**Background**

We supply machine builders, who fit robot arms into their own machines for feeding, sorting and testing small parts. They ask for a six-axis lightweight collaborative arm that one person can carry and mount. People work within its reach without a fence. The machines have no room for a control cabinet. We plan 400 arms a year. It is a mid-priced product: cost counts, but not ahead of mass and accuracy.

**Goals**

- Carry 3 kg at a reach of 900 mm, from the shoulder joint to the tool face.
- Weigh 10 kg at most, controller included.
- Return to a taught point within 0.1 mm.
- Turn every joint at 150°/s or more, through at least 280°. The tool joint turns at least 300° each way.
- Stop on contact with a person.
- If power fails at rest, hold the payload. The tool may sink 30 mm at most. A fitter must then be able to move the arm aside by hand.

**Constraints**

- Supply: 24 V DC, 200 W, with 15 A for a moment.
- Pedestal: 130 mm across, with four M5 threads on a 96 mm circle, at 60° and 135° to each side of the connector side. Of the foot, only plugs and an aerial may overhang.
- Grippers: six M4 screws on a 49 mm circle, a 20 mm pilot, and a 3 mm pin on the same circle, 15° from a screw. They need 24 V at 1.5 A and data, and must keep their grip after a stop.
- Connections: two network and two USB ports, a wireless link, 24 V inputs and outputs, and a stop button with two contacts.
- No cable may run outside the arm.
- Indoor use at 10 to 40 °C, with dust and occasional splashes.
- The machine builder assesses the cell under ISO 10218, stop circuit included.

---

**What 3 kg at full stretch asks**

1. **Load cases.** The links are 380 mm, then 405 mm with a 69 mm offset, then 115 mm. Stretched, that is 380 + √(405² + 69²) + 115 = 906 mm. The payload asks 3 × 9.81 × 0.906 = 26.7 N m of axis 2. The outer links add about 24 N m by estimate, so axis 2 holds 51 N m. Axis 3 holds about 23 N m and axis 5 about 4 N m. These sums put the payload's centre at the tool face.

**Joints that pass beside each other**

2. **Side-by-side links.** The upper arm stands 87 mm beside the plane of axis 1, and the elbow brings the forearm back into it. With both links in one plane, the elbow could fold 180° at most one way. At 90° the other way, the elbow housing would lie inside the upper arm. That is under 270° in all, short of 280°. Side by side, the elbow turns 323°. Axes 4, 5 and 6 cross in one point, which keeps the joint angles easy to compute.

3. **Three sizes of one hollow module.** Axes 1 and 2 take 70 mm modules, axis 3 a 60 mm one, axes 4 to 6 50 mm ones. A single size would be simpler, but the large motor, gear and bearing set weighs 863 g against 242 g. Two large sets at the wrist would add 2 × 0.621 × 9.81 × 0.785 = 9.6 N m to axis 2, which then passes its rated 60 N m.

4. **Strain-wave gears, 100:1 and 80:1.** Direct drive loses: a closed motor bears about 16 kPa of shear for long, so 51 N m at a 42 mm rotor needs a stack over 1 m long. A planetary gear with 3 arcminutes of play moves the tool 0.8 mm. One crossed-roller bearing carries each output.

5. **Motors.** They run at 3,000 rpm, which gives 180°/s at 100:1 and 225°/s at 80:1. The gears pass on about three quarters of the torque.

| Axis | Held | Motor × ratio × 0.75 | Peak |
|---|---|---|---|
| 1, 2 | 51 N m (axis 2) | 0.8 × 100 × 0.75 = 60 N m | 120 N m |
| 3 | 23 N m | 0.52 × 80 × 0.75 = 31 N m | 60 N m |
| 4 to 6 | about 4 N m (axes 4 and 5) | 0.18 × 80 × 0.75 = 11 N m | 20 N m |

**Holding still without power**

6. **Pin brakes on axes 1 to 3.** A spring drops a pin between the four teeth of a 1.5 mm star on the rotor. A friction brake for axis 2 needs 0.5 N m at the rotor, over twice what the wrist's 33.5 mm brake gives. The pin's price is play: up to 90° of rotor, so 0.9° at axis 2 and 1.1° at axis 3, or 14.2 + 10.3 = 24.5 mm at the tool. The star sits in a slip clutch, to spare the gear when a pin falls at speed. Dry, it slips at about 114 N m, only 5% under the gear's 120 N m peak, so its friction must be measured first. With an oil film it slips at 230 N × 2 faces × 13 mm × 0.1 × 100 = 60 N m, above the 51 N m held. A knob lifts each pin by hand.

7. **Disc brakes on axes 4 to 6.** They hold 0.2 × 80 = 16 N m with hardly any play.

**Finding the same point again**

8. **Two encoders per joint.** At 906 mm, 0.1 mm is 0.006° of joint, or 0.6° of a large motor. A ring of 38 pole pairs reads the rotor. A second ring, on a tube fixed to the output, gives the joint's angle at switch-on.

**Wires through the middle**

9. **One harness, twisted inside the joints.** A 3.3 mm bundle of six wires passes bores of 8 and 9 mm. At joints 1 to 5 a grommet grips it on one side and a tie on the other, so no plug feels the twist. The tool joint has only about 60 mm for it. At 300° each way the wires would twist 5° per mm, against 3° at the other wrist joints, so axis 6 gets a slip ring. How many turns the wires bear at 3° is to be tested before release.

10. **Controller in the base.** Three boards, 69 mm across, stand in a 72 mm bore. In the upper arm they would load axis 2. Each module carries its own drive board, so only supply and bus wires cross the joints. The stop button drops three relays: one cuts motor power, and two in series cut brake and gate supply. Tool and encoders stay live.

**Hollow links**

11. **Cast links.** Base, shoulder, upper arm, elbow, forearm and wrist are cored sand castings in A356, machined at the seats. Milling cannot reach inside their blended barrels, and 400 a year hardly carries die-casting tools. Walls are 3.5 mm at the wrist, 4 to 5 mm in forearm, elbow and arm, and 8 mm in the shoulder before its seats are bored. There, only a narrow bridge is left between two openings, so a pad thickens it to 22 mm. A chill in the mould keeps the thick spot sound.

**Making**

- Turned and milled: motor housings, rear seats and tool parts in 6061-T6; rotor shafts and output flanges in 42CrMo4.
- Moulded: eight PC-ABS caps; silicone band and cover rings.
- Laser cut: bottom cover and star guards in 5052-H32.
- Bought: gear sets, motor parts, bearings, encoder rings, wrist brakes, solenoids, slip ring, sockets, seals and screws.

**Assembly and service**

1. Build and test each module on the bench.
2. Slide modules 1 to 5 in from the cap side and screw them through the link's lip. Module 6 has no cap behind it: it enters from the tool side, before module 5, and takes four radial screws.
3. Screw the shoulder to the base from below. Then fit the controller, already wired to its panel, from below.
4. Add upper arm, elbow, forearm adapter, forearm, band, wrist and tool end, threading the harness on the way.
5. Tie the harness, then close the caps on their foam gaskets.

For service, three screws free a cap. Behind the caps lie the drive boards of axes 1 to 5 and the release knobs. Board 6 comes out only with its module, after module 5.

**Check against the brief**

- 3 kg at 900 mm: met in reach and torque with the payload's centre at the tool face, 906 mm and 51 of 60 N m; strength is to be tested. At 14 mm the shoulder's bridge would see an estimated 130 MPa at peak torque, over twice the 60 MPa or so that cast A356-T6 bears in the long run. At 22 mm that falls to 130 × (14 / 22)² = 53 MPa if the bridge bends through its thickness. If it bends edgeways, 130 × 14 / 22 = 83 MPa is left at peak, and half of that, 42 MPa, at the rated 60 N m. That peak would still be too high, so the way it bends must be worked out, and the bridge widened if need be.
- 10 kg: to be weighed. The estimate is 9.6 kg, which leaves 0.4 kg for the changes still to come.
- 0.1 mm: to be tested.
- 150°/s: met by gearing, 180 and 225°/s. Lifting at full stretch at 150°/s takes 51 × 2.62 / 0.75 = 178 W before winding losses, and the gripper's 24 × 1.5 = 36 W makes it 214 W. That passes 200 W, so we must ask how long your supply gives 15 A; if too briefly, axis 2 has to slow there and misses the goal.
- Travel: met, 323° at the elbow, 356° at axes 1, 2, 4 and 5, 360° each way at the tool. Near the ends of axis 2 the elbow hangs below the foot, where pedestal or table can stop it sooner.
- Stop on contact: to be tested. It is sensed from motor current, and gear friction blurs light touches. As there are no torque sensors, the controller caps speed and force. The caps are lowered until measured contacts stay within ISO/TS 15066, even if the work slows.
- Hold and sink: missed. The play alone takes about 25 of the 30 mm. The arm gathers speed in it, so the clutches slip further as they stop it: axis 2, when oiled, by 0.9 × 38 / (60 − 38) = 1.6° or 25 mm, even if gear friction bears a quarter of the 51 N m. The oiled clutch has only 18% in hand on axis 2. The stars need more teeth and the clutches more grip when oiled, with dry slip still under the gear's peak; to be worked out.
- Moving aside by hand: to be tested. On axes 1 to 3, with the cap off, the fitter takes the arm's weight off the pin and holds the knob up while the joint turns. The brakes of axes 4 to 6 have no hand release and would stay shut without power, so a 24 V battery with a plug for the power inlet comes with the arm. A release command then opens these brakes one at a time, while the motors stay without supply. Each takes 0.42 × 24 = 10 W to open and 1.2 W to stay open. The stop button must be out, and the fitter must hold the link first, as up to 4 N m turns it.
- Supply: to be tested. The controller holds the arm to 200 W, and to 15 A for a moment, as both large motors at full output would take over 500 W.
- Pedestal: met, 113 mm across the panel's corners against 130 mm, with four 5.5 mm holes on the 96 mm circle at the angles asked.
- Gripper interface, tool supply, gripper data and connections: met, with threads, pilot and pin as asked, 24 V at 1.5 A that a stop leaves on, two RJ45 and two USB-A sockets, a 2.4 GHz aerial, three inputs, four outputs and both stop contacts. 24 V lines alone would only switch a gripper on and off, so the tool board has an RS-485 driver. Of the tool socket's six poles, two carry its pair, two the 24 V lines and two the supply.
- No outside cable: met.
- Dust and splashes: missed at the panel and the bottom cover, else to be tested. The caps have gaskets; the panel, its open sockets and the bottom cover do not. Panel and cover need gaskets, and the panel needs sealed sockets. These are wider, and the USB and network sockets now stand 3 mm from their neighbours, so the fit is to be checked.
- 10 to 40 °C: to be tested. The wrist motors give 10 N m only for part of the time, and about 6.5 N m for long.
- Stop circuit: two channels, not certified; to be assessed.
- Cost: not costed.

The model that follows doesn't have the new stars and clutches or the sealed panel and cover yet. It shouldn't be released to you before they are in.

design.py (build123d, millimetres) builds the pieces and their assembly, and ends with product, the parts list, where each made piece names the folder of its shop programs. Part 1 of 4:

FILE: design.py
"""Six-axis lightweight collaborative arm, 3 kg at 900 mm, with its controller in the base."""

import math
from dataclasses import dataclass
from functools import cache

from build123d import *


# ---------------------------------------------------------------- Axes
SHOULDER_HEIGHT, SHOULDER_OFFSET, UPPER_ARM, ELBOW_OFFSET, FOREARM, WRIST_DROP = 162.5, 86, 380, 69, 405, 115
ELBOW_HEIGHT = SHOULDER_HEIGHT + UPPER_ARM
ROLL_HEIGHT = ELBOW_HEIGHT + ELBOW_OFFSET
WRIST_X = -SHOULDER_OFFSET - FOREARM

# ---------------------------------------------------------------- Fits and fasteners
SEAM_GAP = 0.5  # between two links that turn on each other
SLIP, BOND, PRESS = 0.02, 0.06, 0.04  # taken off, or added to, a shaft's diameter
BEARING_GRIP, JOURNAL_GRIP = 0.008, 0.005  # a ball bearing's seat is so much smaller than its ring, and its journal (k5) so much larger
LEAD_IN = 0.4
PITCH = {2: 0.4, 2.5: 0.45, 3: 0.5, 4: 0.7}
CLEARANCE = {2: 2.4, 2.5: 2.9, 3: 3.4, 4: 4.5, 5: 5.5}
CAP_HEAD = {2: 3.8, 2.5: 4.5, 3: 5.5, 4: 7}
SUNK_HEAD = {2.5: 5.6, 3: 6.72}
HEX_KEY = {2: 1.5, 2.5: 2, 3: 2.5, 4: 3}
STANDOFF_FLATS = {2: 3.5, 2.5: 4.5, 3: 5}
UP = (Align.CENTER, Align.CENTER, Align.MIN)


# ---------------------------------------------------------------- Joint modules
@dataclass(frozen=True)
class Size:
    """One size of module. Z runs from the mounting face on the output bearing back to the drive board."""
    name: str
    d: float  # outside diameter
    ratio: int
    bore: float  # for the harness
    flange: tuple  # output flange: diameter, thickness
    pilot: float  # the flange's boss and the bore of the output bearing
    case: tuple  # screws through bearing and ring gear: circle, thread, count, length
    mount_length: float  # screws that hold the module in its link, on the same circle
    output: tuple  # screws that hold the next link: circle, thread, count
    clamp: tuple  # screws that clamp the flexspline: circle, thread, count, length
    dowel: tuple  # diameter, length
    long_dowel: float  # through flexspline and inner race into the output flange
    clock_dowel: float  # from the outer race through the ring gear into the motor housing
    race: tuple  # crossed-roller bearing: inner ring's diameter, its width, outer ring's width
    cup: tuple  # flexspline: diameter, thickness of its boss, width of the wave generator
    gear: tuple  # ring gear: spigot's diameter, spigot's height, rear face
    stator: tuple  # outside, inside, stack, end winding
    winding: tuple  # coils, magnets
    rotor_bore: float
    bearing: tuple  # rotor bearings: bore, outside, width
    tube_bearing: tuple
    seat: tuple  # rear seat: pilot, screw circle
    posts: tuple  # board posts: circle, thread, height, height above the board
    board: tuple  # diameter, thickness
    hub: float  # diameter of the hub that carries the brake's disc
    leads: tuple  # keyhole for the motor's leads: its place on the radius, its diameter, width of its way to the rim, diameter of the phase leads' sleeve
    clutch: float  # N on the slip clutch of a pin brake; 0 with a friction brake

    pin_brake = property(lambda s: s.clutch > 0)
    lip = property(lambda s: s.flange[1] - 1)
    lip_bore = property(lambda s: s.flange[0] + 2)
    clamp_top = property(lambda s: s.race[1] + 2 * s.cup[1])
    gear_back = property(lambda s: s.gear[2])
    cup_end = property(lambda s: s.gear_back + s.gear[1])
    front_bearing = property(lambda s: s.cup_end + 1.5)
    winding_floor = property(lambda s: s.front_bearing + s.bearing[2] - WINDING_GROOVE[1] * s.pin_brake)
    stack_front = property(lambda s: s.winding_floor + 0.5 + s.stator[3])
    rotor_seat = property(lambda s: s.stack_front - (0 if s.pin_brake else 1))  # where it begins on the shaft
    stack_back = property(lambda s: s.stack_front + s.stator[2])
    rear_bearing = property(lambda s: s.stack_back + s.stator[3] + 0.5)
    housing_back = property(lambda s: s.rear_bearing + 1.5)
    bearing_back = property(lambda s: s.rear_bearing + s.bearing[2])
    seat_floor = property(lambda s: s.bearing_back + 1.5)
    seat_back = property(lambda s: s.seat_floor + CLUTCH_RECESS[1] * s.pin_brake)
    seat_top = property(lambda s: s.seat_back + STAR_WALL[2] * s.pin_brake)
    post_foot = property(lambda s: s.seat_top + GUARD_THICK * s.pin_brake)
    board_front = property(lambda s: s.post_foot + s.posts[2])
    board_back = property(lambda s: s.board_front + s.board[1])
    hub_front = property(lambda s: s.bearing_back + 0.3)
    hub_back = property(lambda s: s.board_front - SENSOR_ROOM - RING_THICK)
    tube_bearing_front = property(lambda s: s.hub_back - s.tube_bearing[2])
    tube_end = property(lambda s: s.board_front - 0.4)
    cap_seat = property(lambda s: s.board_back + s.posts[3])
    nose = property(lambda s: s.bearing[0] - 1)  # both ends of the rotor shaft
    flat = property(lambda s: s.nose / 2 - FLAT_DEPTH)  # from the axis to each of their two flats
    case_grip = property(lambda s: 2 * s.case[1] + 0.5)  # thread that the case screws take


LARGE = Size("Large", d=70, ratio=100, bore=9, flange=(52, 8), pilot=20, case=(62, 3, 8, 30), mount_length=10, output=(44, 4, 8), clamp=(30, 4, 8, 20), dowel=(3, 8), long_dowel=16, clock_dowel=18,
             race=(50, 10, 17), cup=(51, 2.5, 8), gear=(54, 2, 27), stator=(60, 43, 18, 3), winding=(18, 20), rotor_bore=24, bearing=(17, 26, 5), tube_bearing=(12, 18, 4),
             seat=(60, 65), posts=(45, 2.5, 8, 5), board=(54, 1.6), hub=22, leads=(24.3, 6.5, 4, 3), clutch=230)
MEDIUM = Size("Medium", d=60, ratio=80, bore=9, flange=(44, 7), pilot=18, case=(53, 2.5, 6, 25), mount_length=8, output=(37, 3, 8), clamp=(25, 3, 8, 18), dowel=(3, 8), long_dowel=14, clock_dowel=16,
              race=(42, 9, 15), cup=(43, 2, 7), gear=(46, 2, 24), stator=(50, 36, 17, 3), winding=(18, 20), rotor_bore=22, bearing=(17, 26, 5), tube_bearing=(12, 18, 4),
              seat=(51, 55), posts=(45, 2.5, 8, 5), board=(54, 1.6), hub=22, leads=(24.3, 6.5, 4, 3), clutch=140)
SMALL = Size("Small", d=50, ratio=80, bore=8, flange=(35, 6), pilot=14, case=(44, 2.5, 4, 20), mount_length=8, output=(28, 3, 6), clamp=(19, 2.5, 6, 16), dowel=(2, 6), long_dowel=12, clock_dowel=12,
             race=(33, 7.5, 12), cup=(35.5, 1.5, 5.5), gear=(38, 1.5, 18), stator=(38, 24, 8, 2), winding=(12, 14), rotor_bore=18, bearing=(15, 21, 4), tube_bearing=(10, 15, 4),
             seat=(41.6, 45.6), posts=(38, 2, 11, 4), board=(43, 1.2), hub=18, leads=(19.9, 5, 3, 1.8), clutch=0)
CASE_RELIEF = 0.4  # all but the bearing pass freely through the link's seat
PILOT_HEIGHT = 2.5
AIR_GAP = 0.4
WINDING_GROOVE = (31, 3)  # on axes 1 to 3 the coils' front ends lie round the bearing's boss: its diameter, the groove's depth
CORD, CORD_GROOVE = 0.8, (1.1, 0.62)  # O-rings; width and depth of their grooves
LIP_SEAL = (2.5, 2.5)  # radial height, width
WAVE_WASHER, SEAT_LIP = 0.5, 1.2  # the washer's fitted height; width of the lip that it bears on
SEAT_SCREW = (2, 4, 45, 6)  # thread, count, first angle, length of thread that it may take
POST_ANGLES, BRAKE_ANGLES = (30, 150, 270), (90, 210, 330)
# Two dowels in the motor housing clock the rear seat and the stator, whose keyway runs over one: diameter, length
MOTOR_DOWEL, SEAT_DOWEL_ANGLE, STATOR_KEY, DOWEL_PLAY = (2, 6), 0, (180, 3, 1.2), 0.1  # the key: angle, distance from the stack's end, reach into the stator
LEAD_ANGLE, LEAD_BUSH, HALL_LEAD = 244, (0.75, 3), 1.3  # a split bush lines the keyhole: wall, length
PILOT_RELIEF = {True: 0.3, False: 2}  # the housing's counterbore ends so far below the seat's pilot; in the small module the leads pass through that room
FLAT_DEPTH = 0.6
# Pin brake: the star turns on its hub between two keyed plates, behind two sealed bearings. Dry, it slips at 114 N m on the joint (56 on axis 3),
# under the reducer's peak; with a film of oil at 60 (29), still above the weight of arm and payload
STAR_GAP, STAR_THICK, STAR_TIP, STAR_ROOT, STAR_TEETH, STAR_TOOTH = 0.3, 1.5, 39, 30, 4, 6
STAR_WALL, STAR_WALL_GAP = (40, 50.5, 3), 23  # on the rear seat, round the star: bore, outside, height; the solenoid stands in its gap
GUARD_BORE, GUARD_THICK, GUARD_NOTCH = 34, 1, 8  # the guard lies on that wall, between the star and the leads
CLUTCH_PLATE, CLUTCH_RECESS, CLUTCH_SPRING_FREE = 0.8, (33, 2), 6.5  # the recess in the rear seat: diameter, depth
CIRCLIP = (21, 26.5, 1.2)  # groove, outside, thickness
PIN_RADIUS, PIN_STROKE, PIN_STEM, PIN_COLLAR, PIN_ARMATURE, PIN_ROD = 23, 2.2, (4, 7.5), (11, 1.8), (5, 8.5), (2, 7.5)  # each part: diameter, length
PIN_CONE, POLE_GAP = 60, 0.2  # the armature ends in a cone, which stays so far from the solenoid's pole
KNOB = (6.5, 1.5)  # lifts the pin by hand once the cap is off
SOLENOID, SOLENOID_FEET, SOLENOID_PLATE, SOLENOID_POST, ARMATURE_PLAY = (12, 12), 17.5, 1.5, (4, 1), 0.15  # each post: diameter, depth of its seat
SOLENOID_SCREW = (2, 10)
PIN_SPRING = dict(wire=0.4, outer=6.3, active_coils=4, free_length=7.4, fitted_length=3.3)  # 0.6 N on the dropped pin, 1.3 N on the lifted one
# Friction brake: 25 N of springs; its coil lies in a groove of the rear seat, round the bearing, and pulls 38 N when warm
DISC_BRAKE, BRAKE_GROOVE = (33.5, 10, 4), (23.4, 33.6, 4.2)  # diameter, height, depth in the groove; the groove: inside, outside, depth
FRICTION_DISC, DISC_LEVEL = (30, 1.2), 3.7  # diameter, thickness; it floats on the hub's flats, so high above the seat
# Encoders: poles 1.28 wide, whose field has died away 1.3 to the side; each ring is a skin of magnet on a steel carrier
MOTOR_RING, OUTPUT_RING, RING_THICK, SENSOR_ROOM = (29.4, 33), 28.4, 1.6, 1.4
HUB_FLANGE, RING_STEP = {True: 2.5, False: 1.6}, 0.6
BOARD_HOLE, BOARD_GROMMET = 11, (9, 13, 0.6)  # bore, brim, its height
RADIAL_SCREW = (2.5, 4, 6)  # hold module 6 and the tool end: thread, count, distance from the mounting face
RACE_SCREW = 5  # the length of those of module 6, whose holes end 2 short of its bearing's raceway
SEAT_KEY = (3, 8, 2, 112.5)  # stops and clocks module 6 in its seat: diameter, length, distance from the mounting face, angle
DOWEL_SLOT = 1  # the dowel in a lip or a turned plate is free by so much along the radius, so that the seat or pilot alone centres
# Sockets with their plugs, on the large and the small board: width, length, height
SOCKET, MOTOR_SOCKET, BRAKE_SOCKET = {True: (9, 8, 5.6), False: (7.6, 6, 4.6)}, {True: (7, 16, 5), False: (3.6, 10, 4)}, (3.4, 4.4, 3)
HALL_SOCKET = (6.3, 2.1, 3.9)  # JST SUR, entered from below
# Their places: x, y, turn; unturned, a socket opens to -Y. The harness comes from the bore, and goes on to the next module
SOCKET_SPOTS = {True: ((10.3, 14.7, -35), (14, -10, 0)), False: ((-9, 12.9, 35), (11, 2, 0))}
MOTOR_SPOT, BRAKE_SPOT = {True: (-20.8, -0.9, 0), False: (-18.8, 0, 0)}, {True: (-12.5, 20, 90), False: (10, 16.1, 238)}  # under the board, at its rim
HALL_SPOT = {True: (-6.3, -21.3, 74), False: (-8.2, -16.8, 154)}
HARNESS_D, HARNESS_BEND, HARNESS_LEVEL, HARNESS_GRIP = 3.3, 10, 3, 0.3  # it runs so high over a drive board; a link's grommet is so much narrower
SADDLE, SADDLE_RADIUS, CABLE_TIE = (3.2, 4.2, 0.3), 10.2, (1.8, 0.8)  # it is tied to a saddle before its socket: width, length, strip; the tie: width, thickness
SLIP_RING = (7.9, 16, 10, 1, 3)  # case: diameter, length; its flange: diameter, thickness; rotor's diameter


# ---------------------------------------------------------------- Links
@dataclass(frozen=True)
class Barrel:
    """The domed barrel of a link that holds a module; lengths count from the centre of its dome."""
    size: Size
    radius: float
    dome: float
    seam: float
    mount: float  # the module's mounting face
    spigot: float  # diameter of what reaches past the seam into the next link
    crotch: float  # where the blend to the link's other barrel begins
    lean: float
    cap: tuple  # the cap's edge, seen from the side: (across, along)
    pilot: float = 0  # the bore under the rim that centres the cap
    draft: float = 0
    clock: float = -90  # turns the module's sockets toward the other barrel
    rim: float = 0  # a flange under the cap, where the wall would run out to a feather


BARREL_1 = Barrel(LARGE, 41, 31, 62.5, 68, 75, 54, 58, ((50, 3), (12, 3), (-8, 5.5), (-27, 15.5), (-38, 29), (-46, 46)), 73)
BARREL_2 = Barrel(LARGE, 41, 21, 38, 71, 75, 30, 45, ((50, 2), (2, 2), (-18, 4), (-36, 13), (-50, 36)), 75, 1.1)
BARREL_3 = Barrel(MEDIUM, 37, 18, 49, 72, 67, 42, 53, ((45, 2), (2, 2), (-15, 4), (-31, 12), (-45, 36)), 67.5, 1.4)
BARREL_4 = Barrel(SMALL, 36, 24, 51, 46, 0, 42, 56, ((45, 15), (10, 15), (-8, 16), (-24, 22), (-36, 40)), 51.5, rim=4)
BARREL_5 = Barrel(SMALL, 29, 23, 46.5, 44, 51, 40, 41, ((40, 4), (0, 4), (-16, 6), (-30, 15), (-40, 34)), 51.5)
BARREL_6 = Barrel(SMALL, 29, 26, 86.5, 86.5, 0, 41, 41, (), clock=90)
DOME_FULLNESS = 2.4  # 2 would be an ellipse
SHOULDER_WALL, ELBOW_WALL, WRIST_WALL, FOREARM_WALL, ARM_WALL = 8, 5, 3.5, 4, 5
SHOULDER_PAD = ((-SHOULDER_OFFSET / 2, 18, 24), 14, 40)  # behind the narrow bridge between the shoulder's two caps: place, depth, reach
SEAT_COLLAR, INSERT_ROOM = 9, 0.8  # the seat reaches so far behind the seam; room round a module on its way in
CAP_WALL, CAP_GAP, CAP_FLOOR, CAP_DRAFT = 2, 2, 1.6, 1
GASKET = (3, 3)  # foam strip: thickness, width. The cap squeezes it by a third; its gap scatters by 0.3, and by 0.9 at worst
CAP_RIB, CAP_RIB_ANGLES, CAP_RIB_PLAY = (2.6, 1.4, 2.5), (-110, -25, 25, 110), 0.15  # ribs reach into the pilot: width, thickness, depth
ZERO_MARK = (2, 0.8, 2.5)  # a dimple on each side of seams 1 and 2: diameter, depth, distance from the seam

FOOT_D, FOOT_RIM, FLARE_TOP, NECK_D, BASE_BORE, BASE_PLATE = 107, 9, 37, 82, 72, 7
SPOT_DEPTH, BASE_SPOT, HEAD_SPOT = 1.5, 54, 46  # cast plates are faced for their screws' heads
BASE_TOP = SHOULDER_HEIGHT - BARREL_1.seam - SEAM_GAP
BASE_FACE = SHOULDER_HEIGHT - BARREL_1.mount - LARGE.flange[1]
FOOT_BOLTS, BOLT_RECESS = (96, 5, (60, 135, 225, 300)), (5.8, 22)  # circle, thread, angles: two stand aside for the panel's box; radius and flare of the recess
CAST_DRAFT = 1.1  # foot, neck and beam lean by this much
PANEL_X, PANEL_WIDTH, PANEL_HEIGHT, PANEL_THICK, PANEL_FRAME = 44, 66, 73, 2, 5.5
PANEL_SCREWS = [(y, z) for y in (-30.2, 30.2) for z in (7, 67)]
AERIAL_AT, EXPANSION_AT, INLET_AT, SWITCH_AT = (-17, 61), (-17, 46), (-17, 24), (13.5, 24)
AERIAL_HOLE, PUSH_PULL_HOLE, SWITCH_HOLE, PANEL_NUT, AERIAL_REACH, AERIAL_LENGTH = 6.35, 12, 16, 2.2, 12, 47
USB_Y, USB_SOCKET, NETWORK_Y, NETWORK_SOCKET = (1.75, 18.25), (14, 13.5, 6), 10, (21, 31, 13.5)  # depth, width, height
# The sockets' anchors: distance behind the mouth and to each side, diameter of the hole. USB-A has two shell legs; the RJ45 block two shield tabs and two posts
USB_LEGS, NETWORK_TABS, NETWORK_POSTS = (9.8, 6.57, 2.3), (12.2, 15.3, 1.6), (9.15, 13.2, 3.25)
COVER_D, COVER_THICK, COVER_DEPTH, COVER_SCREWS = 86, 4, 4.5, (79, 2.5, (70, 150, 210, 290))
RESISTOR, RESISTOR_AT, RESISTOR_SCREWS = (32, 28, 1), (4, -2), (2.5, 4, 26, 22)  # it gives its heat to the cover; screws: thread, length, pattern
STACK_D, STACK_HOLE, STACK_TRIM, STACK_TONGUE, STACK_POSTS = 69, 12, 20, 34, (58, 3, (65, 135, 225, 295))  # controller boards
STACK_SPACERS, STACK_THICK = (6, 24, 19), 1.6
STACK_PLUGS, INLET_PLUG, SWITCH_PLUG, RESISTOR_PLUG = ((-27.4, 2.5), (-26, -9.75)), (15, INLET_AT[0]), (16, SWITCH_AT[0]), (27, -3)  # where the leads meet the boards
EXPANSION_PLUG, AERIAL_PLUG = (14, EXPANSION_AT[0]), (12, -14)
POWER_Z, PROCESSOR_Z, INTERFACE_Z = (COVER_DEPTH + sum(STACK_SPACERS[:k + 1]) + k * STACK_THICK for k in range(3))

ARM_MIDDLE, ARM_INNER, ARM_OUTER, ARM_BLEND = 87, (17, 15), (20, 17), 9  # the beam's widest plane; to each side of it, depth and edge radius
ARM_ENDS = ((0, 42.2, BARREL_2), (UPPER_ARM, 38.2, BARREL_3))  # place along the arm, radius of the beam, the barrel that it meets
ARM_PLATE = ARM_MIDDLE - BARREL_2.mount - LARGE.flange[1]
ARM_CAP = ((50, 6), (0, 6), (-18, 8), (-35, 14.5), (-48, 28))  # the edge of the cap over each output's screws
ARM_POSTS = (14, 2.5, 10)  # for the cap's screws: their circle is so much wider than the output's; thread, height

BAND_FROM, BAND_TO, BAND_THICK = 59.5, 93, 1.5  # along the forearm from axis 3
BAND_MOULDED, RING_MOULDED = (68, 71.4), (54.5, 57.4)  # bore and outside of band and cover ring; each is stretched by 1 onto its seat
ADAPTER_SPIGOT, ADAPTER_BORE, ADAPTER_PLATE, ADAPTER_END = 61, 52, 6, 88
ADAPTER_DOWEL, HUB_DOWEL = (32.5, 0), (23, 180)  # clock the forearm and the tool end: radius, angle
ADAPTER_SCREWS = (3, 6, 76, 8)  # under the band: thread, count, place along the forearm, length
# Sections of the forearm: along it, sideways, half width, half height
FOREARM_ROWS = ((BAND_TO, 0, 36, 36), (101, 0, 36, 36), (114, -1.5, 36, 36), (130, -4.5, 35.5, 35), (150, -12, 33.5, 33), (175, -25, 30, 29), (200, -39, 27, 26),
                (225, -52, 24.5, 24), (250, -61.5, 23, 23.5), (280, -68, 22, 24), (310, -70.5, 21.5, 26), (345, -71.5, 21.5, 28))
HEAD_Y, HEAD_DOME, HEAD_PLATE = 68, 26, 6  # the forearm's head on axis 5
SEAM_RING = (BARREL_5.spigot - 0.8, 2 * BARREL_5.radius - 0.8, 1)  # bore, outside, thickness; it is stretched onto the spigot
HEAD_SEAM = BARREL_5.seam + SEAM_RING[2] + 0.6
HEAD_FACE = BARREL_5.mount + SMALL.flange[1]
HEAD_CAP = ((40, 1.5), (8, 1.5), (-8, 5.5), (-23, 14.5), (-32, 36))
HEAD_POSTS = (40, 2.5, 25)  # for the cap's screws: circle, thread, height

RING_WIDTH, RING_FLOOR, RING_D = 6, 55.5, 58
TOOL_D, TOOL_BORE, TOOL_ROOM, TOOL_FLOOR, TOOL_LEDGE = 57, 50, 42, 5.5, (30, 7.5)
TOOL_HEIGHT = WRIST_DROP - BARREL_6.seam - SEAM_GAP
TOOL_FACE = WRIST_DROP - BARREL_6.mount - SMALL.flange[1]  # output 6, above the tool flange
TOOL_THREADS, TOOL_RECESS = (49, 4, 6, 30, 7), (20, 3.5)
TOOL_PIN = (3, 5, 15)  # its locating hole, on the same circle: diameter, depth, angle
TOOL_RING, HUB_PLATE = 23.5, 4
BUTTON_Z, BUTTON_ANGLES, BUTTON_THREAD, BOSS_REACH, BOSS_WIDTH, BOSS_HEIGHT, BOSS_CORNER, BOSS_ROOT = 12.5, (-70, 70), (8, 0.75), 36, 15, 13, 3, 2.2
TOOL_BOARD, TOOL_BOARD_SCREWS, TOOL_PLUGS = (40, 1.2), (35, 2, (35, 180, 325)), 15
SLIP_RING_PLUG, SLIP_RING_LEAD = (-1, -4, 2), 2.4  # the mouth of a side-entry socket on the tool board: x, y, height


# ---------------------------------------------------------------- Helpers
def polar(radius, angle):
    return radius * math.cos(math.radians(angle)), radius * math.sin(math.radians(angle))


def ring_of(circle, count, first=0.0):
    return [polar(circle / 2, first + 360 * k / count) for k in range(count)]


def spots(circle, angles):
    return [polar(circle / 2, angle) for angle in angles]


def chamfered(corners):
    """The points of a half section (radius, z); a third number at a corner breaks it by so much."""
    points = []
    for before, (r, z, *size), after in zip(corners[-1:] + corners[:-1], corners, corners[1:] + corners[:1]):
        ways = [(p[0] - r, p[1] - z) for p in (before, after)]
        points += [(r + a * size[0] / math.hypot(a, b), z + b * size[0] / math.hypot(a, b)) for a, b in ways] if size else [(r, z)]
    return points


def half_section(corners):
    with BuildSketch(Plane.XZ) as sketch:
        with BuildLine():
            Polyline(chamfered(corners), close=True)
        make_face()
    return sketch.sketch


def turned(corners):
    with BuildPart() as part:
        revolve(half_section(corners), Axis.Z)
    return part.part


def band(inside, outside, z0, z1):
    return [(inside / 2, z0), (outside / 2, z0), (outside / 2, z1), (inside / 2, z1)]


@dataclass(frozen=True)
class Holes:
    """A group of like holes, drilled from a plane against its Z."""
    plane: Plane
    at: list
    d: float
    depth: float
    tap: float = 0  # depth of the thread; d is then its diameter
    sink: tuple = ()  # a counterbore's diameter and depth, or a countersink's diameter
    reamed: bool = False
    pitch: float = 0

    def cutter(self):
        r, core = self.d / 2, (self.d - (self.pitch or PITCH[self.d])) / 2 if self.tap else self.d / 2
        mouth = [(r, 0)] if not self.sink else [(self.sink[0] / 2, 0), (self.sink[0] / 2, -self.sink[1]), (r, -self.sink[1])] if self.sink[1:] else [(self.sink[0] / 2, 0), (r, r - self.sink[0] / 2)]
        thread = [(r, -self.tap), (core, -self.tap)] if 0 < self.tap < self.depth else []
        floor = core if thread or not self.tap else r
        return turned([(0, 1), (mouth[0][0], 1), *mouth, *thread, (floor, -self.depth), (0, -self.depth - 0.36 * floor)])

    def places(self):
        return [self.plane.location * Pos(x, y) for x, y in self.at]


def drilled(groups):
    """The cutters of some groups of holes, in their places."""
    return [place * cutter for group in groups for cutter in [group.cutter()] for place in group.places()]


def top(z):
    return Plane.XY.offset(z)


def under(z):
    """The plane at z, looking down, with Y of its holes mirrored by flipped()."""
    return Plane((0, 0, z), x_dir=(1, 0, 0), z_dir=(0, 0, -1))


def flipped(points):
    return [(x, -y) for x, y in points]


def radial(radius, angle, z):
    return Plane((*polar(radius, angle), z), x_dir=(0, 0, 1), z_dir=(*polar(1, angle), 0))


def blind(thread, grip, deepest=math.inf):
    """Drilled and tapped depth for a screw that takes so much thread."""
    return dict(d=thread, tap=grip + 1.5 * PITCH[thread], depth=min(grip + 3.5 * PITCH[thread], deepest))


def through(thread, thickness):
    return dict(d=thread, tap=thickness + 1, depth=thickness + 1)


def counterbore(thread):
    return CAP_HEAD[thread] + 0.4, thread + 0.3


def flatted(d, play=0.0):
    """The section of a shaft with two flats, or with play that of its bore."""
    with BuildSketch() as sketch:
        Circle(d / 2 + play)
        Rectangle(d - 2 * FLAT_DEPTH + 2 * play, 2 * d, mode=Mode.INTERSECT)
    return sketch.sketch


def socket_at(spot, z, under=False):
    """The place of a socket that stands on a board, or hangs under it."""
    x, y, turn = spot
    return Pos(x, y, z) * Rot(0, 0, turn) * Rot(0, 180 * under, 0)


# ---------------------------------------------------------------- Sculpted skins
RAILS = 48
TURNS = [math.tau * (i / RAILS + 0.5) for i in range(RAILS)]


def barrel_sections(radius, dome, seam, crotch, lean, draft=0.0):
    """Sections of a domed barrel on Z: they fan from its seam to a slanted one that faces -X."""
    def rim(start, way):
        (x, y, z), (i, j, k), low, high = start, way, 0, 200 / way.length
        for _ in range(26):
            t = (low + high) / 2
            across = math.hypot(x + i * t, y + j * t) / (radius + draft * (1 + min(z + k * t, 0) / seam))
            low, high = (t, high) if across ** DOME_FULLNESS + (max(z + k * t, 0) / dome) ** DOME_FULLNESS < 1 else (low, t)
        return start + way * t

    sections = []
    for step in range(11):
        foot, slant = Vector(1 - radius, 0, -seam + (seam - crotch) * step / 10), Vector(1, 0, 0).rotate(Axis.Y, -lean * step / 10)
        a, b = rim(foot, slant), rim(foot, -slant)
        sections.append([rim((a + b) / 2, (a - b) / 2 * math.cos(t) + Vector(0, radius * math.sin(t), 0)) for t in TURNS])
    return sections


def facing(sections, plane, turn=0):
    """A barrel's sections on another plane, running round the other way so that they meet the first barrel's."""
    return [[plane.from_local_coords(section[(turn - i) % RAILS]) for i in range(RAILS)] for section in sections]


def faired(first, second, steps=48, crowd=0.0):
    """Sections of one smooth body through two runs of sections, with a tangent blend between their last ones."""
    stations, rails = [t + crowd * t * (1 - t) for t in (k / steps for k in range(steps + 1))], []
    for one, other in zip(zip(*first), zip(*second)):
        a, b = Edge.make_spline(list(one)), Edge.make_spline(list(other[::-1]))
        span = (b @ 0 - a @ 1).length
        blend = Edge.make_spline([a @ 1, b @ 0], [(a % 1) * span, (b % 0) * span], parameters=[0, 1], scale=False)
        rails.append(Wire([a, blend, b]).positions(stations))
    return [list(section) for section in zip(*rails)]


def inset(sections, wall):
    """The sections of the room behind an even wall; it stands 1 out of both ends."""
    rooms = []
    for before, section, after in zip(sections[:1] + sections, sections, sections[1:] + sections[-1:]):
        centre, axis = sum(section, Vector()) / RAILS, (section[1] - section[0]).cross(section[2] - section[1]).normalized()
        if section is before or section is after:
            outward = axis * math.copysign(1, axis.dot(2 * section[0] - before[0] - after[0]))
            rooms.append([p + (centre - p).normalized() * wall + outward for p in section])
            continue
        normals = [(section[(i + 1) % RAILS] - section[i - 1]).cross(after[i] - before[i]).normalized() for i in range(RAILS)]
        inward = math.copysign(wall, sum(normal.dot(centre - p) for normal, p in zip(normals, section)))
        rooms.append([p + normal * inward for p, normal in zip(section, normals)])
    return rooms


def padded(sections, spot, depth, reach):
    """The sections of a room with a pad on its wall, which stands toward the X axis and runs out smoothly."""
    inward = Vector(0, -spot[1], -spot[2]).normalized()
    return [[p + inward * depth * math.cos(math.pi / 2 * min((p - Vector(spot)).length / reach, 1)) ** 2 for p in section] for section in sections]


def lofted(sections, wall):
    def arc(p, i):
        ways = [p[i + 1] * 0.51 - p[i] * 0.02 - p[i - 1] * 0.49, (p[i + third + 1] - p[i + third - 1]) / 2]
        return Edge.make_spline(p[i:i + third + 1], ways, parameters=list(range(third + 1)), scale=False)

    third = RAILS // 3
    return Solid.make_loft([Wire([arc(section * 2, i) for i in range(0, RAILS, third)]) for section in (inset(sections, wall) if wall else sections)])


@cache
def two_barrels(first, second, turn=0):
    one, other = (barrel_sections(b.radius, b.dome, b.seam, b.crotch, b.lean, b.draft) for b in (first, second))
    return faired(one, facing(other, PLANE[second], turn))


# Each barrel's plane in its link: origin at the dome's centre, Z toward the cap, -X toward the other barrel
PLANE = {BARREL_1: Plane.XY, BARREL_2: Plane((-SHOULDER_OFFSET, 0, 0), x_dir=(-1, 0, 0), z_dir=(0, 1, 0)),
         BARREL_4: Plane.XY, BARREL_3: Plane((-ELBOW_OFFSET, 0, 0), x_dir=(-1, 0, 0), z_dir=(0, -1, 0)),
         BARREL_6: Plane.XY, BARREL_5: Plane((0, 0, 0), x_dir=(0, 0, 1), z_dir=(1, 0, 0))}
HEAD_PLANE = Plane((-FOREARM, -HEAD_Y, 0), x_dir=(-1, 0, 0), z_dir=(0, -1, 0))


@cache
def shoulder_skin(wall=0.0):
    sections = two_barrels(BARREL_1, BARREL_2, RAILS // 4)
    return lofted(padded(inset(sections, wall), *SHOULDER_PAD), 0) if wall == SHOULDER_WALL else lofted(sections, wall)


@cache
def elbow_skin(wall=0.0):
    return lofted(two_barrels(BARREL_4, BARREL_3, -RAILS // 4), wall)


@cache
def wrist_skin(wall=0.0):
    return lofted(two_barrels(BARREL_6, BARREL_5), wall)


@cache
def forearm_skin(wall=0.0):
    sections = []
    for k, (along, side, wide, high) in enumerate(FOREARM_ROWS):
        before, after = FOREARM_ROWS[max(k - 1, 0)], FOREARM_ROWS[min(k + 1, len(FOREARM_ROWS) - 1)]
        across = Vector(before[1] - after[1], before[0] - after[0], 0).normalized()
        sections.append([Vector(-along, side, high * math.sin(t)) + across * wide * math.cos(t) for t in TURNS])
    head = barrel_sections(BARREL_5.radius, HEAD_DOME, HEAD_Y - HEAD_SEAM, HEAD_Y - HEAD_SEAM - 1.5, 30)
    return lofted(faired(sections, facing(head, HEAD_PLANE), 64, 0.75), wall)


def cap_space(edge, plane, lift=0.0):
    """All that lies on the cap's side of its edge."""
    with BuildPart() as space:
        with BuildSketch(Plane.XZ):
            with BuildLine():
                points = [(x + lift * k / len(edge), z + lift) for k, (x, z) in enumerate(edge)]
                Line(points[:2])
                Spline(points[1:], tangents=[(-1, 0), Vector(points[-1]) - Vector(points[-2])])
                Polyline(points[-1], (points[-1][0], 60), (points[0][0], 60), points[0])
            make_face()
        extrude(amount=55, both=True)
    return plane.location * space.part


def module_plane(barrel):
    """A module's own plane in its link."""
    return Plane(PLANE[barrel].location * Pos(0, 0, -barrel.mount) * Rot(0, 0, barrel.clock))


# ---------------------------------------------------------------- Hole patterns of a module
def case_spots(s):
    return ring_of(s.case[0], s.case[2], 180 / s.case[2])


def mount_spots(s):
    return ring_of(s.case[0], s.case[2])


def mount_dowel_angle(s):
    return 90 / s.case[2]


def mount_dowel_spot(s):
    return [polar(s.case[0] / 2, mount_dowel_angle(s))]


def clock_dowel_spot(s):
    """It stands out of step with the ring gear's other dowels, so that bearing, gear and motor go together in one way only."""
    return [polar(s.case[0] / 2, -mount_dowel_angle(s))]


def gear_dowel_spots(s):
    return ring_of(s.case[0], s.case[2] // 2, mount_dowel_angle(s))[1:]


def output_spots(s):
    return ring_of(s.output[0], s.output[2])


def output_dowel_angle(s):
    return 180 / s.output[2]


def output_dowel_spot(s):
    return [polar(s.output[0] / 2, output_dowel_angle(s))]


def clamp_spots(s):
    return ring_of(s.clamp[0], s.clamp[2], 180 / s.clamp[2])


def clamp_dowel_spots(s):
    return ring_of(s.clamp[0], s.clamp[2] // 2)


def seat_spots(s):
    return ring_of(s.seat[1], *SEAT_SCREW[1:3])


def seat_dowel_spot(s):
    return spots(s.seat[1], [SEAT_DOWEL_ANGLE])


def stator_key(s, radius):
    return radial(radius, STATOR_KEY[0], s.stack_back - STATOR_KEY[1])


def lead_spot(s):
    return polar(s.leads[0], LEAD_ANGLE)


def post_spots(s):
    return spots(s.posts[0], POST_ANGLES)


def brake_spots(s):
    return [(x, PIN_RADIUS) for x in (-SOLENOID_FEET / 2, SOLENOID_FEET / 2)] if s.pin_brake else spots(s.posts[0], BRAKE_ANGLES)


def seat_key_spot():
    return polar(SMALL.d / 2, SEAT_KEY[3])


def radial_angles():
    return [-22.5 + 360 * k / RADIAL_SCREW[1] for k in range(RADIAL_SCREW[1])]


def within(plane, inner):
    return Plane(plane.location * inner.location)


def lip_holes(barrel):
    """Where a link's lip is screwed to its module's bearing."""
    s = barrel.size
    return [Holes(within(module_plane(barrel), under(-s.lip)), flipped(mount_spots(s)), CLEARANCE[s.case[1]], s.lip + 0.5, sink=counterbore(s.case[1]))]


def lip_slot(barrel):
    """The ends of the slot that the module's dowel enters."""
    s = barrel.size
    return [polar((s.case[0] + side * DOWEL_SLOT) / 2, mount_dowel_angle(s)) for side in (-1, 1)]


def plate_holes(s, plane, thickness, sink=()):
    """Where a link's plate is screwed and pinned to an output flange; plane is the module's."""
    face = within(plane, under(-s.flange[1] - thickness))
    return [Holes(face, flipped(output_spots(s)), CLEARANCE[s.output[1]], thickness + 0.5, sink=sink),
            Holes(face, flipped(output_dowel_spot(s)), s.dowel[0], thickness + 0.5, reamed=True)]


def plate_slot(s):
    """The ends of the slot that an output's dowel enters in a turned plate."""
    return [polar((s.output[0] + side * DOWEL_SLOT) / 2, output_dowel_angle(s)) for side in (-1, 1)]


def plate_slot_outline(s, plane):
    with BuildSketch(plane.offset(-s.flange[1])) as sketch:
        SlotCenterPoint(*output_dowel_spot(s), plate_slot(s)[0], s.dowel[0] + SLIP)
    return sketch.sketch


# ---------------------------------------------------------------- Made pieces of a module
def winding_bore(s):
    return s.stator[0] - 3


def motor_housing_section(s):
    r, bearing_back, front = (s.d - CASE_RELIEF) / 2, s.front_bearing + s.bearing[2], s.front_bearing - 1
    winding, stator, seat = winding_bore(s) / 2, s.stator[0] / 2, (s.bearing[1] - BEARING_GRIP) / 2
    step = s.rear_bearing - PILOT_RELIEF[s.pin_brake]
    mouth = [(s.seat[0] / 2, step), (stator, step, min(LEAD_IN, (s.seat[0] - s.stator[0]) / 4))] if s.seat[0] > s.stator[0] else []
    return [(s.gear[0] / 2, s.gear_back, 0.3), (r, s.gear_back, LEAD_IN), (r, s.housing_back, LEAD_IN), (s.seat[0] / 2, s.housing_back, LEAD_IN), *mouth,
            (stator, s.stack_front), (winding, s.stack_front), (winding, bearing_back), (seat, bearing_back, LEAD_IN), (seat, s.front_bearing),
            (s.bearing[1] / 2 - 1, s.front_bearing), (s.bearing[1] / 2 - 1, front), (s.gear[0] / 2, front)]


def motor_housing_holes(s):
    """From the front, from the back, and from the side."""
    front, back, (d, length) = under(s.gear_back), top(s.housing_back), MOTOR_DOWEL
    deepest = s.stack_front - s.gear_back - 1  # leaves a floor under the stator's shoulder
    return ([Holes(front, flipped(case_spots(s)), **blind(s.case[1], s.case_grip, deepest)), Holes(front, flipped(clock_dowel_spot(s)), s.dowel[0] + DOWEL_PLAY, s.dowel[1] / 2 + 0.5)],
            [Holes(back, seat_spots(s), **blind(SEAT_SCREW[0], SEAT_SCREW[3])), Holes(back, seat_dowel_spot(s), d, length / 2 + 1, reamed=True)],
            [Holes(stator_key(s, s.d / 2), [(0, 0)], d, (s.d - s.stator[0]) / 2 + 1, reamed=True)])


def make_motor_housing(s):
    with BuildPart() as part:
        revolve(half_section(motor_housing_section(s)), Axis.Z)
        if s.pin_brake:
            revolve(half_section(band(WINDING_GROOVE[0], winding_bore(s), s.winding_floor, s.stack_front)), Axis.Z, mode=Mode.SUBTRACT)
        add(drilled([group for side in motor_housing_holes(s) for group in side]), mode=Mode.SUBTRACT)
    return part.part


def rear_seat_section(s):
    r, pilot, bore, floor = (s.d - CASE_RELIEF) / 2, (s.seat[0] - SLIP) / 2, (s.bearing[1] + SLIP) / 2, s.bearing_back + WAVE_WASHER
    well, wall, recess = STAR_WALL[0] / 2, STAR_WALL[1] / 2, CLUTCH_RECESS[0] / 2
    clutch = [(wall, s.seat_back), (wall, s.seat_top, 0.3), (well, s.seat_top, 0.3), (well, s.seat_back), (recess, s.seat_back, 0.3), (recess, s.seat_floor)] if s.pin_brake else []
    return [(bore, s.rear_bearing, LEAD_IN), (pilot, s.rear_bearing, LEAD_IN), (pilot, s.housing_back), (r, s.housing_back), (r, s.seat_back, LEAD_IN), *clutch,
            (bore - SEAT_LIP, s.seat_floor), (bore - SEAT_LIP, floor), (bore, floor)]


def rear_seat_holes(s):
    """For its own screws, the posts, the brake's screws, its dowel, and the brake's pin."""
    face, thick, rim = top(s.seat_back), s.seat_back - s.rear_bearing, s.seat_back - s.housing_back + 0.2
    if s.pin_brake:
        posts, brake = blind(s.posts[1], 2 * s.posts[1] - GUARD_THICK), blind(SOLENOID_SCREW[0], SOLENOID_SCREW[1] - solenoid_base() - SOLENOID_PLATE)
    else:
        posts, brake = through(s.posts[1], thick), through(2, thick)
    pin = [Holes(face, [(0, PIN_RADIUS)], PIN_STEM[0], thick + 1, reamed=True)] if s.pin_brake else []
    return [Holes(face, seat_spots(s), CLEARANCE[SEAT_SCREW[0]], rim), Holes(top(s.seat_top), post_spots(s), **posts), Holes(face, brake_spots(s), **brake, sink=SOLENOID_POST * s.pin_brake),
            Holes(face, seat_dowel_spot(s), MOTOR_DOWEL[0] + DOWEL_PLAY, rim), *pin]


def make_rear_seat(s):
    _, hole, slit, _ = s.leads
    with BuildPart() as part:
        revolve(half_section(rear_seat_section(s)), Axis.Z)
        if s.pin_brake:
            with Locations(top(s.seat_back)):
                Box(STAR_WALL_GAP, s.d, STAR_WALL[2], align=(Align.CENTER, Align.MIN, Align.MIN), mode=Mode.SUBTRACT)
        else:
            revolve(half_section(band(*BRAKE_GROOVE[:2], s.seat_back - BRAKE_GROOVE[2], s.seat_back)), Axis.Z, mode=Mode.SUBTRACT)
        with BuildSketch(top(s.rear_bearing)):  # the stator's leads slip in from the rim, with their plugs on
            with Locations(lead_spot(s)):
                Circle(hole / 2)
                Rectangle(s.d / 2, slit, rotation=LEAD_ANGLE, align=(Align.MIN, Align.CENTER))
        extrude(amount=s.seat_top - s.rear_bearing, mode=Mode.SUBTRACT)
        add(drilled(rear_seat_holes(s)), mode=Mode.SUBTRACT)
    return part.part


def make_star_guard():
    with BuildPart() as part:
        with BuildSketch() as guard:
            Circle(STAR_WALL[1] / 2)
            Circle(GUARD_BORE / 2, mode=Mode.SUBTRACT)
            Rectangle(STAR_WALL_GAP, STAR_WALL[1], align=(Align.CENTER, Align.MIN), mode=Mode.SUBTRACT)
            with Locations(lead_spot(LARGE)):
                Circle(GUARD_NOTCH / 2, mode=Mode.SUBTRACT)
            fillet([v for v in guard.vertices() if abs(v.Y) > 1], 1)
            with Locations(post_spots(LARGE)):
                Circle(LARGE.posts[1] / 2 + 0.1, mode=Mode.SUBTRACT)
        extrude(amount=GUARD_THICK)
    return part.part


def shaft_ends(s):
    """The two stretches of the rotor shaft that carry flats."""
    return (s.cup_end - s.cup[2], s.front_bearing), (s.hub_front, s.tube_bearing_front - 0.5)


def rotor_shaft_section(s):
    (front, _), (tail, back) = shaft_ends(s)
    bore, nose, journal, collar = s.tube_bearing[0] / 2 + 0.5, s.nose / 2, (s.bearing[0] + JOURNAL_GRIP) / 2, s.bearing[0] / 2 + 1
    seat, shoulder = (s.rotor_bore - BOND) / 2, s.rotor_bore / 2 + 1.5
    return [(bore, front), (nose + PRESS / 2, front, LEAD_IN), (nose + PRESS / 2, s.front_bearing), (journal, s.front_bearing, 0.3), (journal, s.front_bearing + s.bearing[2]),
            (collar, s.front_bearing + s.bearing[2]), (collar, s.rotor_seat), (seat, s.rotor_seat, 0.3), (seat, s.stack_back), (shoulder, s.stack_back), (shoulder, s.stack_back + 1.5),
            (collar, s.stack_back + 1.5), (collar, s.rear_bearing), (journal, s.rear_bearing), (journal, tail, 0.2), (nose + PRESS / 2, tail), (nose + PRESS / 2, back, LEAD_IN), (bore, back)]


def make_rotor_shaft(s):
    with BuildPart() as part:
        revolve(half_section(rotor_shaft_section(s)), Axis.Z)
        for z0, z1 in shaft_ends(s):  # flats drive the wave generator and the encoder hub
            with Locations(top(z0)), PolarLocations(s.flat + 1, 2):
                Box(2, s.nose, z1 - z0, align=UP, mode=Mode.SUBTRACT)
    return part.part


def tube_seat(s):
    return s.tube_bearing[0] + 0.5

def output_flange_section(s):
    r, face, pilot, bore = s.flange[0] / 2, -s.flange[1], (s.pilot - SLIP) / 2, tube_seat(s) / 2
    return [(bore + 0.75, face - PILOT_HEIGHT), (pilot, face - PILOT_HEIGHT, LEAD_IN), (pilot, face), (r, face, LEAD_IN), (r, 0, LEAD_IN), (pilot, 0),
            (pilot, PILOT_HEIGHT, LEAD_IN), (bore, PILOT_HEIGHT), (bore, face - 1), (bore + 0.75, face - 1)]


def output_flange_holes(s):
    """The long dowels end in blind holes, so that the clamp ring shuts them in. Their play lets all go in while the pilot centres the flange."""
    face = top(0)
    return [Holes(face, output_spots(s), **through(s.output[1], s.flange[1])), Holes(face, clamp_spots(s), **through(s.clamp[1], s.flange[1])),
            Holes(face, output_dowel_spot(s), s.dowel[0], s.flange[1] + 1, reamed=True), Holes(face, clamp_dowel_spots(s), s.dowel[0] + DOWEL_PLAY, s.long_dowel - s.race[1] - s.cup[1] + 0.5, reamed=True)]


def make_output_flange(s):
    with BuildPart() as part:
        revolve(half_section(output_flange_section(s)), Axis.Z)
        add(drilled(output_flange_holes(s)), mode=Mode.SUBTRACT)
    return part.part


def clamp_diameter(s):
    return s.clamp[0] + CAP_HEAD[s.clamp[1]] + 1


def clamp_ring_section(s):
    bore, pilot, seat, hub = tube_seat(s) / 2 + 0.25, (s.pilot - SLIP) / 2, s.clamp_top - s.cup[1], s.race[1] - PILOT_HEIGHT
    return [(bore, hub), (pilot, hub, LEAD_IN), (pilot, seat), (clamp_diameter(s) / 2, seat, 0.3), (clamp_diameter(s) / 2, s.clamp_top, 0.3), (bore, s.clamp_top, 0.3)]


def clamp_ring_holes(s):
    return [Holes(top(s.clamp_top), clamp_spots(s), CLEARANCE[s.clamp[1]], s.cup[1] + 0.5)]


def make_clamp_ring(s):
    with BuildPart() as part:
        revolve(half_section(clamp_ring_section(s)), Axis.Z)
        add(drilled(clamp_ring_holes(s)), mode=Mode.SUBTRACT)
    return part.part


def cable_tube_section(s):
    mouth, head, seat, r = -s.flange[1] - PILOT_HEIGHT, -s.flange[1] - 1, (tube_seat(s) + PRESS) / 2, (s.tube_bearing[0] - SLIP) / 2
    return [(s.bore / 2, mouth, 0.6), (seat + 0.6, mouth), (seat + 0.6, head), (seat, head), (seat, 0), (r, 1), (r, s.tube_end, 0.3), (s.bore / 2, s.tube_end, 0.3)]


def make_cable_tube(s):
    with BuildPart() as part:
        revolve(half_section(cable_tube_section(s)), Axis.Z)
    return part.part


def clutch_levels(s):
    """The undersides of circlip, first plate, star, second plate and spring, and the flange that the spring bears on."""
    star = s.seat_back + STAR_GAP
    return star - CLUTCH_PLATE - CIRCLIP[2], star - CLUTCH_PLATE, star, star + STAR_THICK, star + STAR_THICK + CLUTCH_PLATE, s.hub_back - HUB_FLANGE[s.pin_brake]


def hub_groove(s):
    """The circlip's groove, from the hub's front."""
    return [z - s.hub_front for z in (clutch_levels(s)[0] - 0.1, clutch_levels(s)[1])]


def hub_flats_end(s):
    return (clutch_levels(s)[4] + 1 if s.pin_brake else s.seat_back + DISC_LEVEL + FRICTION_DISC[1] + 0.5) - s.hub_front


def encoder_hub_section(s, bore):
    """Z = 0 stands on the shaft's shoulder. The flange carries the motor's encoder ring round a short pilot."""
    r, seat, back, step = (s.hub - BOND) / 2, (s.tube_bearing[1] - BEARING_GRIP) / 2, s.hub_back - s.hub_front, s.tube_bearing_front - s.hub_front
    flange, rim, pilot, (low, high) = back - HUB_FLANGE[s.pin_brake], MOTOR_RING[1] / 2, (MOTOR_RING[0] - BOND) / 2, hub_groove(s)
    groove = [(r, low), (CIRCLIP[0] / 2, low), (CIRCLIP[0] / 2, high), (r, high)] if s.pin_brake else []
    return [(bore / 2, 0), (r, 0, 0.3), *groove, (r, flange), (rim, flange), (rim, back - RING_STEP), (pilot, back - RING_STEP), (pilot, back, 0.2), (seat, back, 0.3), (seat, step), (bore / 2, step)]


def make_encoder_hub(s):
    with BuildPart() as part:
        revolve(half_section(encoder_hub_section(s, 0)), Axis.Z)
        extrude(flatted(s.nose), s.tube_bearing_front - s.hub_front, mode=Mode.SUBTRACT)
        with PolarLocations((s.hub - BOND) / 2 - FLAT_DEPTH + 1, 2):  # flats for the clutch plates or the friction disc
            Box(2, s.hub, hub_flats_end(s), align=UP, mode=Mode.SUBTRACT)
    return part.part


def make_brake_disc():
    with BuildPart() as part:
        with BuildSketch() as star:
            for k in range(STAR_TEETH // 2):
                Rectangle(STAR_TIP + 2, STAR_TOOTH, rotation=360 * (k + 0.5) / STAR_TEETH)
            Circle(STAR_ROOT / 2)
            Circle(STAR_TIP / 2, mode=Mode.INTERSECT)
            fillet([v for v in star.vertices() if math.hypot(v.X, v.Y) < STAR_ROOT / 2 + 0.1], 1.2)
            Circle(LARGE.hub / 2 + 0.1, mode=Mode.SUBTRACT)
        extrude(amount=STAR_THICK)
    return part.part


def make_clutch_plate():
    with BuildPart() as part:
        Cylinder(STAR_ROOT / 2, CLUTCH_PLATE, align=UP)
        extrude(flatted(LARGE.hub, 0.08), CLUTCH_PLATE, mode=Mode.SUBTRACT)
    return part.part


def cone_height(wide, narrow):
    return (wide - narrow) / math.tan(math.radians(PIN_CONE / 2))


def solenoid_base():
    return PIN_STROKE + PIN_COLLAR[1]


def brake_pin_section():
    """Z = 0 is the underside of the collar, which drops between the star's teeth. The rod passes through the solenoid."""
    stem, collar, armature, rod = PIN_STEM[0] / 2 - 0.025, PIN_COLLAR[0] / 2, PIN_ARMATURE[0] / 2, (PIN_ROD[0] + SLIP) / 2
    shoulder = PIN_COLLAR[1] + PIN_ARMATURE[1]
    return [(0, -PIN_STEM[1]), (stem, -PIN_STEM[1], 0.3), (stem, 0), (collar, 0, 0.2), (collar, PIN_COLLAR[1], 0.2), (armature, PIN_COLLAR[1]), (armature, shoulder - cone_height(armature, rod)),
            (rod, shoulder), (rod, shoulder + PIN_ROD[1], 0.2), (0, shoulder + PIN_ROD[1])]


def make_brake_pin():
    with BuildPart() as part:
        revolve(half_section(brake_pin_section()), Axis.Z)
    return part.part


def knob_section():
    return [(PIN_ROD[0] / 2, 0), (KNOB[0] / 2 - 1.5, 0), (KNOB[0] / 2, KNOB[1] / 2), (KNOB[0] / 2, KNOB[1]), (PIN_ROD[0] / 2, KNOB[1])]


def make_release_knob():
    with BuildPart() as part:
        revolve(half_section(knob_section()), Axis.Z)
    return part.part


def make_brake_spring():
    with BuildPart() as part:
        revolve(half_section(band(PIN_SPRING["outer"] - 2 * PIN_SPRING["wire"], PIN_SPRING["outer"], 0, PIN_SPRING["fitted_length"])), Axis.Z)
    return part.part


def make_drive_board(s):
    with BuildPart() as part:
        with BuildSketch():
            Circle(s.board[0] / 2)
            Circle(BOARD_HOLE / 2, mode=Mode.SUBTRACT)
            with Locations(post_spots(s)):
                Circle(s.posts[1] / 2 + 0.1, mode=Mode.SUBTRACT)
            if s.pin_brake:  # the solenoid stands in a notch
                SlotCenterPoint((0, PIN_RADIUS + SOLENOID[0]), (0, PIN_RADIUS), SOLENOID[0] + 1, mode=Mode.SUBTRACT)
        extrude(amount=s.board[1])
    return part.part


# ---------------------------------------------------------------- Bought pieces of a module
def outer_race_threads(s, held_radially=False):
    """For the screws of a link's lip; or, in module 6, for those that come through the wrist's wall."""
    if held_radially:
        return [Holes(radial(s.d / 2, angle, RADIAL_SCREW[2]), [(0, 0)], **blind(RADIAL_SCREW[0], RACE_SCREW - (RING_FLOOR - s.d) / 2)) for angle in radial_angles()]
    return [Holes(under(0), flipped(mount_spots(s)), **blind(s.case[1], s.mount_length - s.lip + counterbore(s.case[1])[1]))]


def make_outer_race(s, held_radially=False):
    r, bore, seal, skirt = (s.d - SLIP) / 2, s.race[0] / 2 + 0.4, s.race[0] / 2 + LIP_SEAL[0], s.gear[0] / 2
    head_seat = s.gear_back + s.case_grip - s.case[3]
    with BuildPart() as part:
        revolve(half_section([(seal, 0), (r, 0, 0.3), (r, s.race[2], 0.3), (skirt, s.race[2], 0.3), (skirt, s.race[1]), (bore, s.race[1]), (bore, LIP_SEAL[1] + 0.3), (seal, LIP_SEAL[1] + 0.3)]), Axis.Z)
        add(drilled([Holes(under(0), flipped(case_spots(s)), CLEARANCE[s.case[1]], s.race[2] + 1, sink=(CAP_HEAD[s.case[1]] + 0.3, head_seat)),
                     Holes(top(s.race[2]), clock_dowel_spot(s) + gear_dowel_spots(s), s.dowel[0], s.dowel[1] / 2), *outer_race_threads(s, held_radially)]), mode=Mode.SUBTRACT)
        if held_radially:
            with Locations((*seat_key_spot(), SEAT_KEY[2])):
                Cylinder(SEAT_KEY[0] / 2, SEAT_KEY[1], align=UP, mode=Mode.SUBTRACT)
        else:
            add(drilled([Holes(under(0), flipped(mount_dowel_spot(s)), s.dowel[0], s.dowel[1] / 2)]), mode=Mode.SUBTRACT)
    return part.part


def clamped_holes(s, z, thickness, play=0.0):
    return [Holes(top(z), clamp_spots(s), CLEARANCE[s.clamp[1]], thickness + 1), Holes(top(z), clamp_dowel_spots(s), s.dowel[0] + play, thickness + 1)]


def make_inner_race(s):
    with BuildPart() as part:
        revolve(half_section([(s.pilot / 2, 0, 0.3), (s.race[0] / 2, 0, 0.3), (s.race[0] / 2, s.race[1]), (s.pilot / 2, s.race[1], 0.3)]), Axis.Z)
        add(drilled(clamped_holes(s, s.race[1], s.race[1])), mode=Mode.SUBTRACT)
    return part.part


def make_lip_seal(s):
    lip, r, back = s.race[0] / 2, s.race[0] / 2 + LIP_SEAL[0], LIP_SEAL[1] + 0.3
    return turned([(lip + 0.6, 0.3), (r + 0.05, 0.3), (r + 0.05, back), (r - 0.8, back), (r - 0.8, 1.1), (lip + 0.9, 1.1), (lip + 0.7, back - 0.4), (lip - 0.1, back - 0.8)])


def make_ring_gear(s):
    r, bore, spigot, groove = (s.d - CASE_RELIEF) / 2, s.cup[0] / 2 + 0.1, (s.gear[0] - SLIP) / 2, s.gear[0] / 2 + CORD_GROOVE[0]
    front, back, deep, teeth = s.race[2], s.gear_back, CORD_GROOVE[1], s.cup_end - s.cup[2]
    with BuildPart() as part:
        revolve(half_section([(bore + 0.3, front - s.gear[1]), (spigot, front - s.gear[1], 0.3), (spigot, front + deep), (groove, front + deep), (groove, front), (r, front, 0.3),
                              (r, back, 0.3), (groove, back), (groove, back - deep), (spigot, back - deep), (spigot, s.cup_end, 0.3), (bore, s.cup_end), (bore, teeth), (bore + 0.3, teeth - 1)]), Axis.Z)
        add(drilled([Holes(top(back), case_spots(s), CLEARANCE[s.case[1]], back - front + 1), Holes(top(back), clock_dowel_spot(s), s.dowel[0], back - front + 1),
                     Holes(under(front), flipped(gear_dowel_spots(s)), s.dowel[0], s.dowel[1] / 2 + 0.5)]), mode=Mode.SUBTRACT)
    return part.part


def make_flexspline(s):
    r, boss, seat, teeth = s.cup[0] / 2, clamp_diameter(s) / 2, s.race[1] + s.cup[1], s.cup_end - s.cup[2]
    with BuildPart() as part:
        revolve(half_section([(s.pilot / 2, s.race[1]), (boss, s.race[1]), (boss + 1, seat - 0.5), (r - 0.4, seat - 0.5, 0.6), (r - 0.4, teeth - 1), (r, teeth), (r, s.cup_end),
                              (r - 0.9, s.cup_end), (r - 0.9, seat, 0.4), (s.pilot / 2, seat)]), Axis.Z)
        add(drilled(clamped_holes(s, seat, s.cup[1], DOWEL_PLAY)), mode=Mode.SUBTRACT)
    return part.part


def make_wave_generator(s):
    # The oval cam in its thin flexible bearing is drawn round
    r, front, hub = s.cup[0] / 2 - 1, s.cup_end - s.cup[2], s.bearing[0] / 2 + 1
    with BuildPart() as part:
        revolve(half_section([(0, front), (hub + 1, front), (hub + 1, front + 2), (r - 6, front + 2), (r - 6, front), (r - 3.5, front), (r - 3.5, front + 1), (r - 1, front + 1), (r - 1, front),
                              (r, front, 0.3), (r, s.cup_end, 0.3), (r - 1, s.cup_end), (r - 1, s.cup_end - 1), (r - 3.5, s.cup_end - 1), (r - 3.5, s.cup_end), (hub, s.cup_end), (hub, s.front_bearing), (0, s.front_bearing)]), Axis.Z)
        extrude(flatted(s.nose), s.front_bearing, mode=Mode.SUBTRACT)
    return part.part


def make_stator(s):
    r, bore, head, coils = (s.stator[0] - BOND) / 2, s.stator[1] / 2, s.stator[3], s.winding[0]
    with BuildPart() as part:
        revolve(half_section([(bore, s.stack_front), (r, s.stack_front, 0.3), (r, s.stack_back, 0.3), (bore, s.stack_back)]), Axis.Z)
        with BuildSketch(top(s.stack_front - head)):  # a coil on each tooth
            with PolarLocations((r - 2 + bore + 0.8) / 2, coils):
                RectangleRounded(r - 2.9 - bore - 0.4, 6 * bore / coils, 1.2)
        extrude(amount=s.stator[2] + 2 * head)
        with Locations(top(s.stack_front)), PolarLocations(s.stator[0] / 2, 1, STATOR_KEY[0]):  # the keyway
            Box(2 * STATOR_KEY[2] + 0.4, MOTOR_DOWEL[0] + DOWEL_PLAY, s.stator[2], align=UP, mode=Mode.SUBTRACT)
    return part.part


def make_rotor(s):
    r = s.stator[1] / 2 - AIR_GAP
    with BuildPart() as part:
        revolve(half_section(band(s.rotor_bore, 2 * r, s.stack_front, s.stack_back)), Axis.Z)
        with Locations(top(s.stack_front)), PolarLocations(r, s.winding[1]):  # gaps between the magnets
            Box(2.4, 0.8, s.stator[2], align=UP, mode=Mode.SUBTRACT)
    return part.part


def make_ball_ring(bearing, outer):
    bore, outside, width = bearing
    inner = bore / 2 + 0.16 * (outside - bore)
    return turned([(inner + 0.2, 0), (outside / 2, 0, 0.3), (outside / 2, width, 0.3), (inner + 0.2, width)] if outer else band(bore, 2 * inner, 0, width))


def make_wave_washer(s):
    # Drawn as a plain ring of its fitted height
    return turned(band(s.bearing[1] - 2.6, s.bearing[1] - 0.3, 0, WAVE_WASHER))


def make_clutch_spring():
    # Drawn as a plain ring of its fitted height
    *_, low, high = clutch_levels(LARGE)
    return turned(band(LARGE.hub + 1, STAR_ROOT - 1, 0, high - low))


def make_circlip():
    # Drawn without its eyes
    with BuildPart() as part:
        revolve(half_section(band(*CIRCLIP[:2], 0, CIRCLIP[2])), Axis.Z)
        Box(CIRCLIP[1], 2, CIRCLIP[2], align=(Align.MIN, Align.CENTER, Align.MIN), mode=Mode.SUBTRACT)
    return part.part


def make_motor_ring():
    return turned(band(*MOTOR_RING, -RING_STEP, RING_THICK))


def make_output_ring(s):
    """Its sleeve stands on the inner ring of the tube's bearing."""
    bore, sleeve, end = s.tube_bearing[0] / 2 + 0.02, s.tube_bearing[0] / 2 + 0.8, s.tube_end - s.hub_back
    return turned([(bore, 0), (sleeve, 0), (sleeve, 0.4), (OUTPUT_RING / 2, 0.4), (OUTPUT_RING / 2, RING_THICK), (sleeve, RING_THICK), (sleeve, end), (bore, end)])
